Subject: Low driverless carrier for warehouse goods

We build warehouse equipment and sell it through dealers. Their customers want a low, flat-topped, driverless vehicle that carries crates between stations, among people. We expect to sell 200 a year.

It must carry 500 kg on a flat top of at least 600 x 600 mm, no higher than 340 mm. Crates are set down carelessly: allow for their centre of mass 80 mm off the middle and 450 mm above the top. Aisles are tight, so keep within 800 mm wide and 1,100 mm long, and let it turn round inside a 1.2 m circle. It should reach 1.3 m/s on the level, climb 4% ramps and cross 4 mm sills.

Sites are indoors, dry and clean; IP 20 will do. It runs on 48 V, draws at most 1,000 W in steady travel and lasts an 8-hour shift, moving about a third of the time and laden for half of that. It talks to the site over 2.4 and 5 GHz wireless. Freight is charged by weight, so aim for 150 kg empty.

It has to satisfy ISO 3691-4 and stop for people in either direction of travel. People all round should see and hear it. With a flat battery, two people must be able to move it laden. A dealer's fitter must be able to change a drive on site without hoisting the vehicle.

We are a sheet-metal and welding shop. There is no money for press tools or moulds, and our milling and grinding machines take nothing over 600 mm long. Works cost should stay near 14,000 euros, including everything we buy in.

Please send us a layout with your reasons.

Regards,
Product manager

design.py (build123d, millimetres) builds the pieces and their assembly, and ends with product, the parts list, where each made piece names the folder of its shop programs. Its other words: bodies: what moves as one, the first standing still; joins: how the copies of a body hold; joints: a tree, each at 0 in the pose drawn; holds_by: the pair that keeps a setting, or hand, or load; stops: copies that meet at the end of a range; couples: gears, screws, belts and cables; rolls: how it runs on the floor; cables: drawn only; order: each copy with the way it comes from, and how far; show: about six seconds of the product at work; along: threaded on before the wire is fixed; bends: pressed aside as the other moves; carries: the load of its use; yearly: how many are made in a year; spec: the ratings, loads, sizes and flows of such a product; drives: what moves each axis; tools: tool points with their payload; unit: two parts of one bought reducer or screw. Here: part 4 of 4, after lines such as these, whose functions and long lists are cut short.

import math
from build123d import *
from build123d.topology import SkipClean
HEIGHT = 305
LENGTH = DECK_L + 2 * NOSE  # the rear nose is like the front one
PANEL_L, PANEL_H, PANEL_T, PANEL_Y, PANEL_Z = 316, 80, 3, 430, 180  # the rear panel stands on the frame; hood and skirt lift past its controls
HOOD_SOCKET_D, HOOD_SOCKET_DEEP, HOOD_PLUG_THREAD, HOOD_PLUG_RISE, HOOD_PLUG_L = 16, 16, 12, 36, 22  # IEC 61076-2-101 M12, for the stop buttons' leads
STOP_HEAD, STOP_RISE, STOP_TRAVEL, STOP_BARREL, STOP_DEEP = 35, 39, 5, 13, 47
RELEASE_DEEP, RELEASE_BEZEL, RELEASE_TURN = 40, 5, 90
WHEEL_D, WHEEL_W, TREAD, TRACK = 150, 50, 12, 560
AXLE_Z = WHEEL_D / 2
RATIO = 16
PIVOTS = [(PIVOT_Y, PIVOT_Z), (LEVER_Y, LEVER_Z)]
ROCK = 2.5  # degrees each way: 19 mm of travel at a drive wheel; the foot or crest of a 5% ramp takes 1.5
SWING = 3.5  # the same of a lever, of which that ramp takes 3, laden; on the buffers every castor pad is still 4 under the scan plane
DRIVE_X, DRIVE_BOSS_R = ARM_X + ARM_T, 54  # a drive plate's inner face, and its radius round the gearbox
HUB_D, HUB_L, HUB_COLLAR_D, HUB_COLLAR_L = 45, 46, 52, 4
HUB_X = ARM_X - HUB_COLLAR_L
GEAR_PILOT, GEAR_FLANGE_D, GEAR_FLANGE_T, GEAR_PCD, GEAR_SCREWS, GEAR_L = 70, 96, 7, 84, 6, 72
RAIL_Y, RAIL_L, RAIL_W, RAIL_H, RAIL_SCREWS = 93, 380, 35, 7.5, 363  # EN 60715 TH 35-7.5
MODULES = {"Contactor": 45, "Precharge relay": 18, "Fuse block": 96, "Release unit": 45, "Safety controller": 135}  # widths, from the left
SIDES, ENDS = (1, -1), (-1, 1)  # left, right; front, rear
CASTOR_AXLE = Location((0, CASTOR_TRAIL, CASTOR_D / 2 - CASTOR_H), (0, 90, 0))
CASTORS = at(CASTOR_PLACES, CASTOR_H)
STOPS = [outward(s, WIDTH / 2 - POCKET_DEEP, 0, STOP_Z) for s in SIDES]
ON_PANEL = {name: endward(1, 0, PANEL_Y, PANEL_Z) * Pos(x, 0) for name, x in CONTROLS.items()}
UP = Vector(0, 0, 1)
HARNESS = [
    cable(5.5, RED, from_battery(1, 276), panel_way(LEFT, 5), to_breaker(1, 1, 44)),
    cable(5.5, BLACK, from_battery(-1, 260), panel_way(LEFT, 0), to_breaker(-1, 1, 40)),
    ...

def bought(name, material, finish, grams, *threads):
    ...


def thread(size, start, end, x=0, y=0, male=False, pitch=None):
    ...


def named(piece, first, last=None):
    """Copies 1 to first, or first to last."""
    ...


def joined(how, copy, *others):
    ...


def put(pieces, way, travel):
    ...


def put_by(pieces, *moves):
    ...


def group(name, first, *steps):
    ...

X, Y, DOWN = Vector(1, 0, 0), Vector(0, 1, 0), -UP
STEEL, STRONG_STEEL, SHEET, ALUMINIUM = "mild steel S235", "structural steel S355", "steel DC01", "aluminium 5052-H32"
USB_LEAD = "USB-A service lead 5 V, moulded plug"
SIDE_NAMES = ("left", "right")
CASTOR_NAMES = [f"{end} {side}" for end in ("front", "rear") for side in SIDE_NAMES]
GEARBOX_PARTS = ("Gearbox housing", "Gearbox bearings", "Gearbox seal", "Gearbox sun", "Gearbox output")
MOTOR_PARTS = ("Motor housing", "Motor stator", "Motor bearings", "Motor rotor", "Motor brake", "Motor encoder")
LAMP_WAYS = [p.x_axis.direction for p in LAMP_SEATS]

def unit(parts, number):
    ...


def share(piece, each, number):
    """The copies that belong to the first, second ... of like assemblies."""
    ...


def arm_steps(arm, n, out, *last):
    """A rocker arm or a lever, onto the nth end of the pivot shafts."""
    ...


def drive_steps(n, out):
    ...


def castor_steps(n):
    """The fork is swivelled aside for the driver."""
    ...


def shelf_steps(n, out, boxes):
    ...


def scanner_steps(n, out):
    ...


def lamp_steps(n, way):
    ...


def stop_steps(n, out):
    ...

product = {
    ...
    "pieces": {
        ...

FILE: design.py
        "Hood socket": bought("circular connector M12 A, 8 pins, panel, M16 mount, 30 V 2 A", "brass C360", "chrome", 18,
                              thread(HOOD_SOCKET_D, 0, -HOOD_SOCKET_DEEP, male=True, pitch=1.5), thread(HOOD_PLUG_THREAD, 2, 11, male=True, pitch=1)),
        "Hood socket nut": bought("panel nut M16 x 1.5", "brass C360", "chrome", 2.8, thread(HOOD_SOCKET_D, -PANEL_T, -PANEL_T - 3, pitch=1.5)),
        "Hood plug": bought("angled cable plug M12 A, 8 pins, 30 V 2 A, with coupling ring", "PA6", "black plastic", 14, thread(HOOD_PLUG_THREAD, 2, 13, pitch=1)),
        "USB grommet": bought("rubber grommet for an 8 mm hole, 4 mm cable, 3 mm panel", "rubber", "black rubber", 0.6),
        "USB plug grip": bought(USB_LEAD, "PVC", "#5b5048 plastic", 6),
        "USB plug shell": bought(USB_LEAD, SHEET, "chrome", 2),

        **{name: {"bought": size} for name, size in {
            "Set screw": "ISO4026 M6x10", "Sun screw": "ISO4026 M5x6", "Pivot screw": "ISO4762 M10x20", "Gearbox screw": "ISO4762 M5x20", "Motor screw": "ISO4762 M5x16", "Wheel dowel": "ISO2338 6x12",
            "Wheel screw": "ISO4762 M6x20", "Castor screw": "ISO4762 M8x16", "Loudspeaker screw": "ISO4762 M3x8", "Scanner screw": "ISO4762 M5x12", "Stand screw": "ISO4762 M5x10",
            "Strip bracket screw": "ISO4762 M5x8", "Standoff": "STANDOFF M3x8", "Board screw": "ISO4762 M3x8", "Lamp cover screw": "ISO4762 M3x12", "Control cover screw": "ISO4762 M3x20", "Skirt screw": "ISO7380 M5x8", "Strap screw": "ISO4762 M5x10",
            "Drive plate screw": "ISO4762 M10x30", "Drive plate dowel": "ISO2338 8x24", "Stand dowel": "ISO2338 4x10", "Levelling screw": "ISO4762 M5x25", "Levelling nut": "ISO4032 M5",
            "Breaker screw": "ISO4762 M3x8", "Strip bracket washer": "ISO7089 M5", "Strap washer": "ISO7089 M5",
            "Tray screw": "ISO4762 M5x8", "Shelf screw": "ISO4762 M5x8", "Clinch nut": "CLINCH M4", "Box screw": "ISO4762 M4x8", "Rail screw": "ISO7380 M4x6",
            "Deck screw": "ISO10642 M8x25", "Lamp screw": "ISO7380 M4x6", "Panel screw": "ISO4762 M5x8"}.items()},
        "Hood screw": {"bought": "ISO4762 M10x20", "finish": "blackened steel"},
    },
    "bodies": {
        "frame": ["Base plate-1"],
        **{f"{side} rocker": [*unit(("Rocker arm", "Rocker hub", "Castor pad", "Drive plate", "Spring seat", *GEARBOX_PARTS[:3], *(p for p in MOTOR_PARTS if p != "Motor rotor")), n),
                              *share("Bush", 2, n), *share("Drive plate dowel", 2, n), *share("Drive plate screw", 4, n), *share("Gearbox screw", GEAR_SCREWS, n), *share("Motor screw", 4, n),
                              f"Castor plate-{n + 2}", *share("Castor screw", 4, n + 2)] for n, side in enumerate(SIDE_NAMES, 1)},
        **{f"{side} lever": [*unit(("Castor lever", "Rubber spring", "Castor plate"), n), *unit(("Rocker hub", "Castor pad"), n + 2), *share("Bush", 2, n + 2), *share("Castor screw", 4, n)]
           for n, side in enumerate(SIDE_NAMES, 1)},
        **{f"{side} wheel": [*unit(("Gearbox output", "Wheel dowel", "Wheel centre", "Wheel tread"), n), *share("Wheel screw", 4, n)] for n, side in enumerate(SIDE_NAMES, 1)},
        **{f"{side} rotor": unit(("Motor rotor", "Gearbox sun", "Sun screw"), n) for n, side in enumerate(SIDE_NAMES, 1)},
        **{f"{corner} fork": [f"Castor fork-{n}"] for n, corner in enumerate(CASTOR_NAMES, 1)},
        **{f"{corner} roller": [f"Castor wheel-{n}"] for n, corner in enumerate(CASTOR_NAMES, 1)},
        **{f"{side} stop head": [f"Stop button head-{n}"] for n, side in enumerate(SIDE_NAMES, 1)},
        "release knob": ["Release knob-1"],
    },
    # Screws of pivots, drive plates, gearboxes, motors, wheels and castors, set screws, springs and buffers go in with medium threadlocker, which no join stands for
    # Windows and both band halves are glued to the painted steel with black elastic MS-polymer adhesive, 0.5 thick, which lets the acrylic grow; they are drawn touching
    "joins": [
        # frame: tabs and slots place the plates, a jig the posts
        *joined("weld", "Base plate-1", *named("Long wall", 2)),
        *(j for n in (1, 2) for j in joined("weld", f"Long wall-{n}", *named("Cross wall", 2), *named("Stop bracket", 6)[n - 1::2], "Stop beam-1",
                                                *(f"{piece}-{k}" for piece in ("Pivot boss", "Deck post", "Tray lug") for k in (n, n + 2)))),
        *joined("weld", "Cross wall-2", *named("Stop bracket", 2)),
        *(j for n in (1, 2) for j in joined("weld", f"Cross wall-{n}", *share("Deck post", 2, n), *share("Hood post", 2, n))),
        *(j for n in (1, 2) for j in joined("press", f"Cross wall-{n}", *share("Stand dowel", 2, n))),
        # rockers, levers and drives
        *(j for n in (1, 2) for j in joined("weld", f"Rocker arm-{n}", f"Rocker hub-{n}", f"Castor pad-{n}")),
        *(j for n in (1, 2) for j in joined("weld", f"Castor lever-{n}", f"Rocker hub-{n + 2}", f"Castor pad-{n + 2}")),
        *([f"Drive plate-{n}", f"Spring seat-{n}", "weld"] for n in (1, 2)),
        *(j for n in range(1, 5) for j in joined("press", f"Rocker hub-{n}", *share("Bush", 2, n))),
        *(j for n in (1, 2) for j in joined("press", f"Rocker arm-{n}", *share("Drive plate dowel", 2, n))),
        *([f"Wheel dowel-{n}", f"Wheel centre-{n}", "press"] for n in (1, 2)),  # on the bench, with an anvil under the wheel's web
        # hood: the outer seams are TIG welded all along and ground flush
        *joined("weld", "Hood top-1", *named("Screw cup", 4), *named("Button box", 2), "Nose panel-1", "Tail panel-1", "Front wall-1", "Rear wall-1", "Soffit-1"),
        *joined("weld", "Front wall-1", "Nose panel-1", "Soffit-1"),
        *joined("weld", "Rear wall-1", "Tail panel-1", "Soffit-1", "Panel pocket-1"),
        *joined("glue", "Front wall-1", "Left window-1", "Right window-1"), ["Tail panel-1", "Aerial window-1", "glue"],
        *joined("glue", "Hood top-1", *named("Lead clip", 6)), *joined("glue", "Rear wall-1", *named("Lead clip", 7, 8)),
        # skirt
        *joined("weld", "Skirt-1", "Ledge-1", *named("Skirt tab", 8)),
        *joined("glue", "Ledge-1", "Front band-1", "Rear band-1"),
        ["Strip window-1", "Skirt-1", "glue"],
        *joined("press", "USB grommet-1", "Front band-1", "USB plug grip-1"),  # the lead is threaded in before its inner plug is fitted
        # electrics: clinch nuts and standoffs are pressed until the sheet flows into their grooves, which aren't drawn
        *(j for n in (1, 2) for j in joined("press", f"Shelf-{n}", *share("Clinch nut", 8, n))),
        *joined("press", "Tray-1", *named("Clinch nut", 17, 22), *named("Standoff", 8, 11)),
        *(j for n in (1, 2) for j in joined("press", f"Lamp bracket-{n}", *named("Standoff", 2 + 2 * n, 3 + 2 * n))),
        *joined("press", "Strip bracket-1", *named("Standoff", 3)),
        *joined("clamp", "Rail-1", *named("Rail clamp", 2)),
        ["Battery pad-1", "Battery strap-1", "glue"],
        ["Battery plug-1", "Battery-1", "press"],  # its sprung contacts latch, and a hand draws it
    ],
    "joints": [
        *({"name": f"{side} {arm}", "type": "hinge", "on": "frame", "moves": f"{side} {arm}", "at": [s * (HUB_X + HUB_L / 2), *pivot], "axis": [1, 0, 0], "range": [-travel, travel], "holds_by": "load"}
          for arm, pivot, travel in zip(("rocker", "lever"), PIVOTS, (ROCK, SWING))
          for s, side in zip(SIDES, SIDE_NAMES)),  # no load but the floor under the wheels sets rockers and levers, at mid-travel where it is level
        *({"name": f"{side} {part}", "type": "hinge", "on": f"{side} rocker", "moves": f"{side} {part}", "at": [s * x, 0, AXLE_Z], "axis": [1, 0, 0]}
          for s, side in zip(SIDES, SIDE_NAMES) for part, x in (("wheel", TRACK / 2), ("rotor", DRIVE_X - GEAR_L))),
        *({"name": f"{corner} swivel", "type": "hinge", "on": carrier, "moves": f"{corner} fork", "at": list(place.position), "axis": [0, 0, 1]}
          for corner, carrier, place in zip(CASTOR_NAMES, ("left lever", "right lever", "left rocker", "right rocker"), CASTORS)),
        *({"name": f"{corner} roller", "type": "hinge", "on": f"{corner} fork", "moves": f"{corner} roller", "at": list((place * CASTOR_AXLE).position), "axis": [1, 0, 0]}
          for corner, place in zip(CASTOR_NAMES, CASTORS)),
        *({"name": f"{side} stop", "type": "slide", "on": "frame", "moves": f"{side} stop head", "at": list(place.position), "axis": [-s, 0, 0], "range": [0, STOP_TRAVEL],
           "holds_by": [f"Stop button body-{n}", f"Stop button head-{n}"]} for n, (s, side, place) in enumerate(zip(SIDES, SIDE_NAMES, STOPS), 1)),
        {"name": "brake release", "type": "hinge", "on": "frame", "moves": "release knob", "at": list(ON_PANEL["release"].position), "axis": [0, -1, 0], "range": [0, RELEASE_TURN],
         "holds_by": "hand"},  # it springs back to 0
    ],
    "stops": [{"joint": f"{side} {arm}", "at": end, "between": [f"{piece}-{n}", f"Buffer-{n + 2 * k}"]} for n, side in enumerate(SIDE_NAMES, 1)
              for k, (arm, end, piece) in enumerate((("rocker", -ROCK, "Drive plate"), ("rocker", ROCK, "Rocker arm"), ("lever", SWING, "Castor lever"), ("lever", -SWING, "Castor lever")))],
    "bends": [[f"Rubber spring-{n}", f"Spring seat-{n}"] for n in (1, 2)],
    "couples": [{"follows": f"{side} rotor", "drive": f"{side} wheel", "ratio": RATIO, "between": [f"Gearbox sun-{n}", f"Gearbox output-{n}"], "unit": True} for n, side in enumerate(SIDE_NAMES, 1)],
    "drives": [{"joint": f"{side} wheel", "by": [f"Motor stator-{n}", f"Motor rotor-{n}"], "rated": 18, "peak": 56, "speed": 1125, "brake": True} for n, side in enumerate(SIDE_NAMES, 1)],
    "rolls": {"along": [0, -1, 0], "wheels": [*([f"{side} wheel", f"Wheel tread-{n}"] for n, side in enumerate(SIDE_NAMES, 1)),
                                              *([f"{corner} roller", f"Castor wheel-{n}"] for n, corner in enumerate(CASTOR_NAMES, 1))]},
    "tools": [{"on": "Hood top-1", "at": [0, 0, HEIGHT], "payload_kg": 500}],
    "carries": [{"on": ["Hood top-1"], "newtons": 4905}],  # the hood is only a skin: it lies on the deck plate, which bears the load
    "cables": HARNESS,
    "order": [
        # welded frame
        {"put": ["Base plate-1"]}, put(named("Long wall", 2), UP, 300),
        *(put_by(named("Pivot boss", 4)[k::2], -X * s * 20, UP * 260) for k, s in enumerate(SIDES)), put(named("Cross wall", 2), UP, 200),
        put(named("Deck post", 4), UP, 70), put(named("Hood post", 4), UP, 90),
        *(put(named("Stop bracket", 6)[k::2], X * s, 150) for k, s in enumerate(SIDES)), put("Stop beam-1", X, 600),
        *(put_by([f"Tray lug-{n}", f"Tray lug-{n + 2}"], -X * s * 10, UP * 170) for n, s in enumerate(SIDES, 1)),
        # running gear, with the frame on trestles; the hood posts' M10 threads take eye bolts to hoist it
        *(put_by(named("Buffer", 6)[k::2], DOWN * 20, X * s * 120) for k, s in enumerate(SIDES)), *(put_by(f"Buffer-{n}", UP * 20, X * s * 120) for n, s in enumerate(SIDES, 7)),
        put(named("Pivot shaft", 2), X, 620), put(named("Set screw", 4), DOWN, 90),
        *(step for n, s in enumerate(SIDES, 1) for step in (*arm_steps(f"Rocker arm-{n}", n, X * s, put(share("Drive plate dowel", 2, n), X * s, 60)),
                                                            *arm_steps(f"Castor lever-{n}", n + 2, X * s, put(f"Rubber spring-{n}", DOWN, 110)))),
        *(step for n in range(1, 5) for step in castor_steps(n)),
        # noses
        put("Loudspeaker-1", UP, 280), put(named("Loudspeaker screw", 4), UP, 280),
        group("strip lamp", "Strip bracket-1", put(named("Standoff", 3), -Y, 20), put("Strip lamp board-1", -Y, 20), put(named("Board screw", 3), -Y, 20)),
        put("@strip lamp", UP, 280), put(named("Strip bracket washer", 2), UP, 280), put(named("Strip bracket screw", 2), UP, 280),
        group("panel", "Rear panel-1", put_by("Breaker-1", -Y * 30, UP * 90), put(named("Breaker screw", 4), Y, 30),
              put(["Power button-1", "Reset button-1", "Charge socket-1", *named("Hood socket", 2)], Y, 50), put(["Release switch-1", "Release knob-1"], Y, 50),
              put([*named("Button nut", 3), "Socket nut-1", *named("Hood socket nut", 2)], -Y, 160), put_by("Aerial-1", X * 20, UP * 30), put("Aerial nut-1", -X, 40)),
        put("@panel", Y, 220), put(named("Panel screw", 4), Y, 220),
        *scanner_steps(1, -Y), *scanner_steps(2, Y), put("Lamp stand-1", -Y, 200), put(named("Stand screw", 5, 6), -Y, 200),
        *lamp_steps(1, LAMP_WAYS[0]), *lamp_steps(2, LAMP_WAYS[1]),
        # battery and electrics
        put("Battery tray-1", UP, 280), put("Battery-1", UP, 280), group("strap", "Battery strap-1", put("Battery pad-1", DOWN, 200)), put("@strap", UP, 280),
        put(named("Strap washer", 4), UP, 280), put(named("Strap screw", 4), UP, 280),
        group("rail", "Rail-1", *(put(copy, -X, RAIL_L) for copy in ("Rail clamp-1", *(f"{name}-1" for name in MODULES), "Rail clamp-2"))),  # each module also clips on and off from above
        group("tray", "Tray-1", put(named("Clinch nut", 17, 22), DOWN, 30), put(named("Standoff", 8, 11), UP, 30),
              put(["Computer-1", "Lamp control board-1"], UP, 30), put(named("Control spacer", 4), UP, 30), put("Control cover-1", UP, 30),
              put([*named("Box screw", 17, 20), *named("Control cover screw", 4)], UP, 80),
              put("@rail", UP, 80), put(named("Rail screw", 2), UP, 90)),
        put("@tray", UP, 190), put(named("Tray screw", 4), UP, 170),
        *shelf_steps(1, X, ["Servo drive-1", "Converter-1"]), *shelf_steps(2, -X, ["Servo drive-2", "Radio-1"]),
        *(put(share("Grommet", 3, n), X * s, 150) for n, s in enumerate(SIDES, 1)), put(named("Grommet", 7, 8), -Y, 220), put(named("Grommet", 9, 12), Y, 220), put_by("Grommet-13", -X * 40, -Y * 200),
        put("Battery plug-1", UP, 100), put("Deck plate-1", UP, 20), put(named("Deck screw", 4), UP, 40),
        # the drives slide in last, from the sides, and come out the same way: with hood and skirt off and that side jacked up, two plugs and four screws
        *drive_steps(1, X), *drive_steps(2, -X),
        # the skirt goes over all this and is screwed down from above
        group("skirt", "Skirt-1", put(named("Skirt tab", 8), DOWN, 70), put("Ledge-1", UP, 20),
              put_by("Strip window-1", Y * 15, DOWN * 60), put(["Front band-1", "Rear band-1"], UP, 20),
              put("USB grommet-1", X, 50), put(["USB plug grip-1", "USB plug shell-1"], X, 50)),
        put("@skirt", UP, 290), put(named("Skirt screw", 8), UP, 290),
        # hood
        group("hood", "Hood top-1", put(named("Screw cup", 4), DOWN, 190), *(put_by(f"Button box-{n}", -X * s * 20, DOWN * 150) for n, s in enumerate(SIDES, 1)),
              put("Front wall-1", -Y, 30), put("Rear wall-1", Y, 30), put("Panel pocket-1", DOWN, 100), put(["Nose panel-1", "Tail panel-1"], UP, 100), put("Soffit-1", DOWN, 20),
              put_by("Aerial window-1", DOWN * 10, -Y * 60, DOWN * 160),
              *(put_by(window, -way * 70, DOWN * 130) for window, way in zip(("Left window-1", "Right window-1"), LAMP_WAYS)),
              *stop_steps(1, X), *stop_steps(2, -X), *(put_by(f"Lead grommet-{n}", -X * s * 20, Y * 60) for n, s in enumerate(SIDES, 1)),
              *(put_by(share("Lead clip", 3, n), -X * s * 30, DOWN * 100) for n, s in enumerate(SIDES, 1)), put_by(named("Lead clip", 7, 8), -Y * 30, DOWN * 100)),
        put(named("Hood shim", 4), UP, 30), put("@hood", UP, 200), put(named("Hood screw", 4), UP, 50), put(named("Hood plug", 2), Y, 70),
    ],
    "show": [
        {"light": True, "seconds": 0.4},
        {"move": {"roll": 800}, "seconds": 2.2},
        {"move": {f"{corner} swivel": 180 for corner in CASTOR_NAMES}, "seconds": 0.8},
        {"move": {"roll": 0}, "seconds": 2.2},
        {"move": {"left stop": STOP_TRAVEL}, "seconds": 0.3},
    ],
    "spec": {"size": [LENGTH, None, HEIGHT], "grams": 150000, "volts": 48, "watts": 1000, "run_hours": 8, "ip": 20},
}
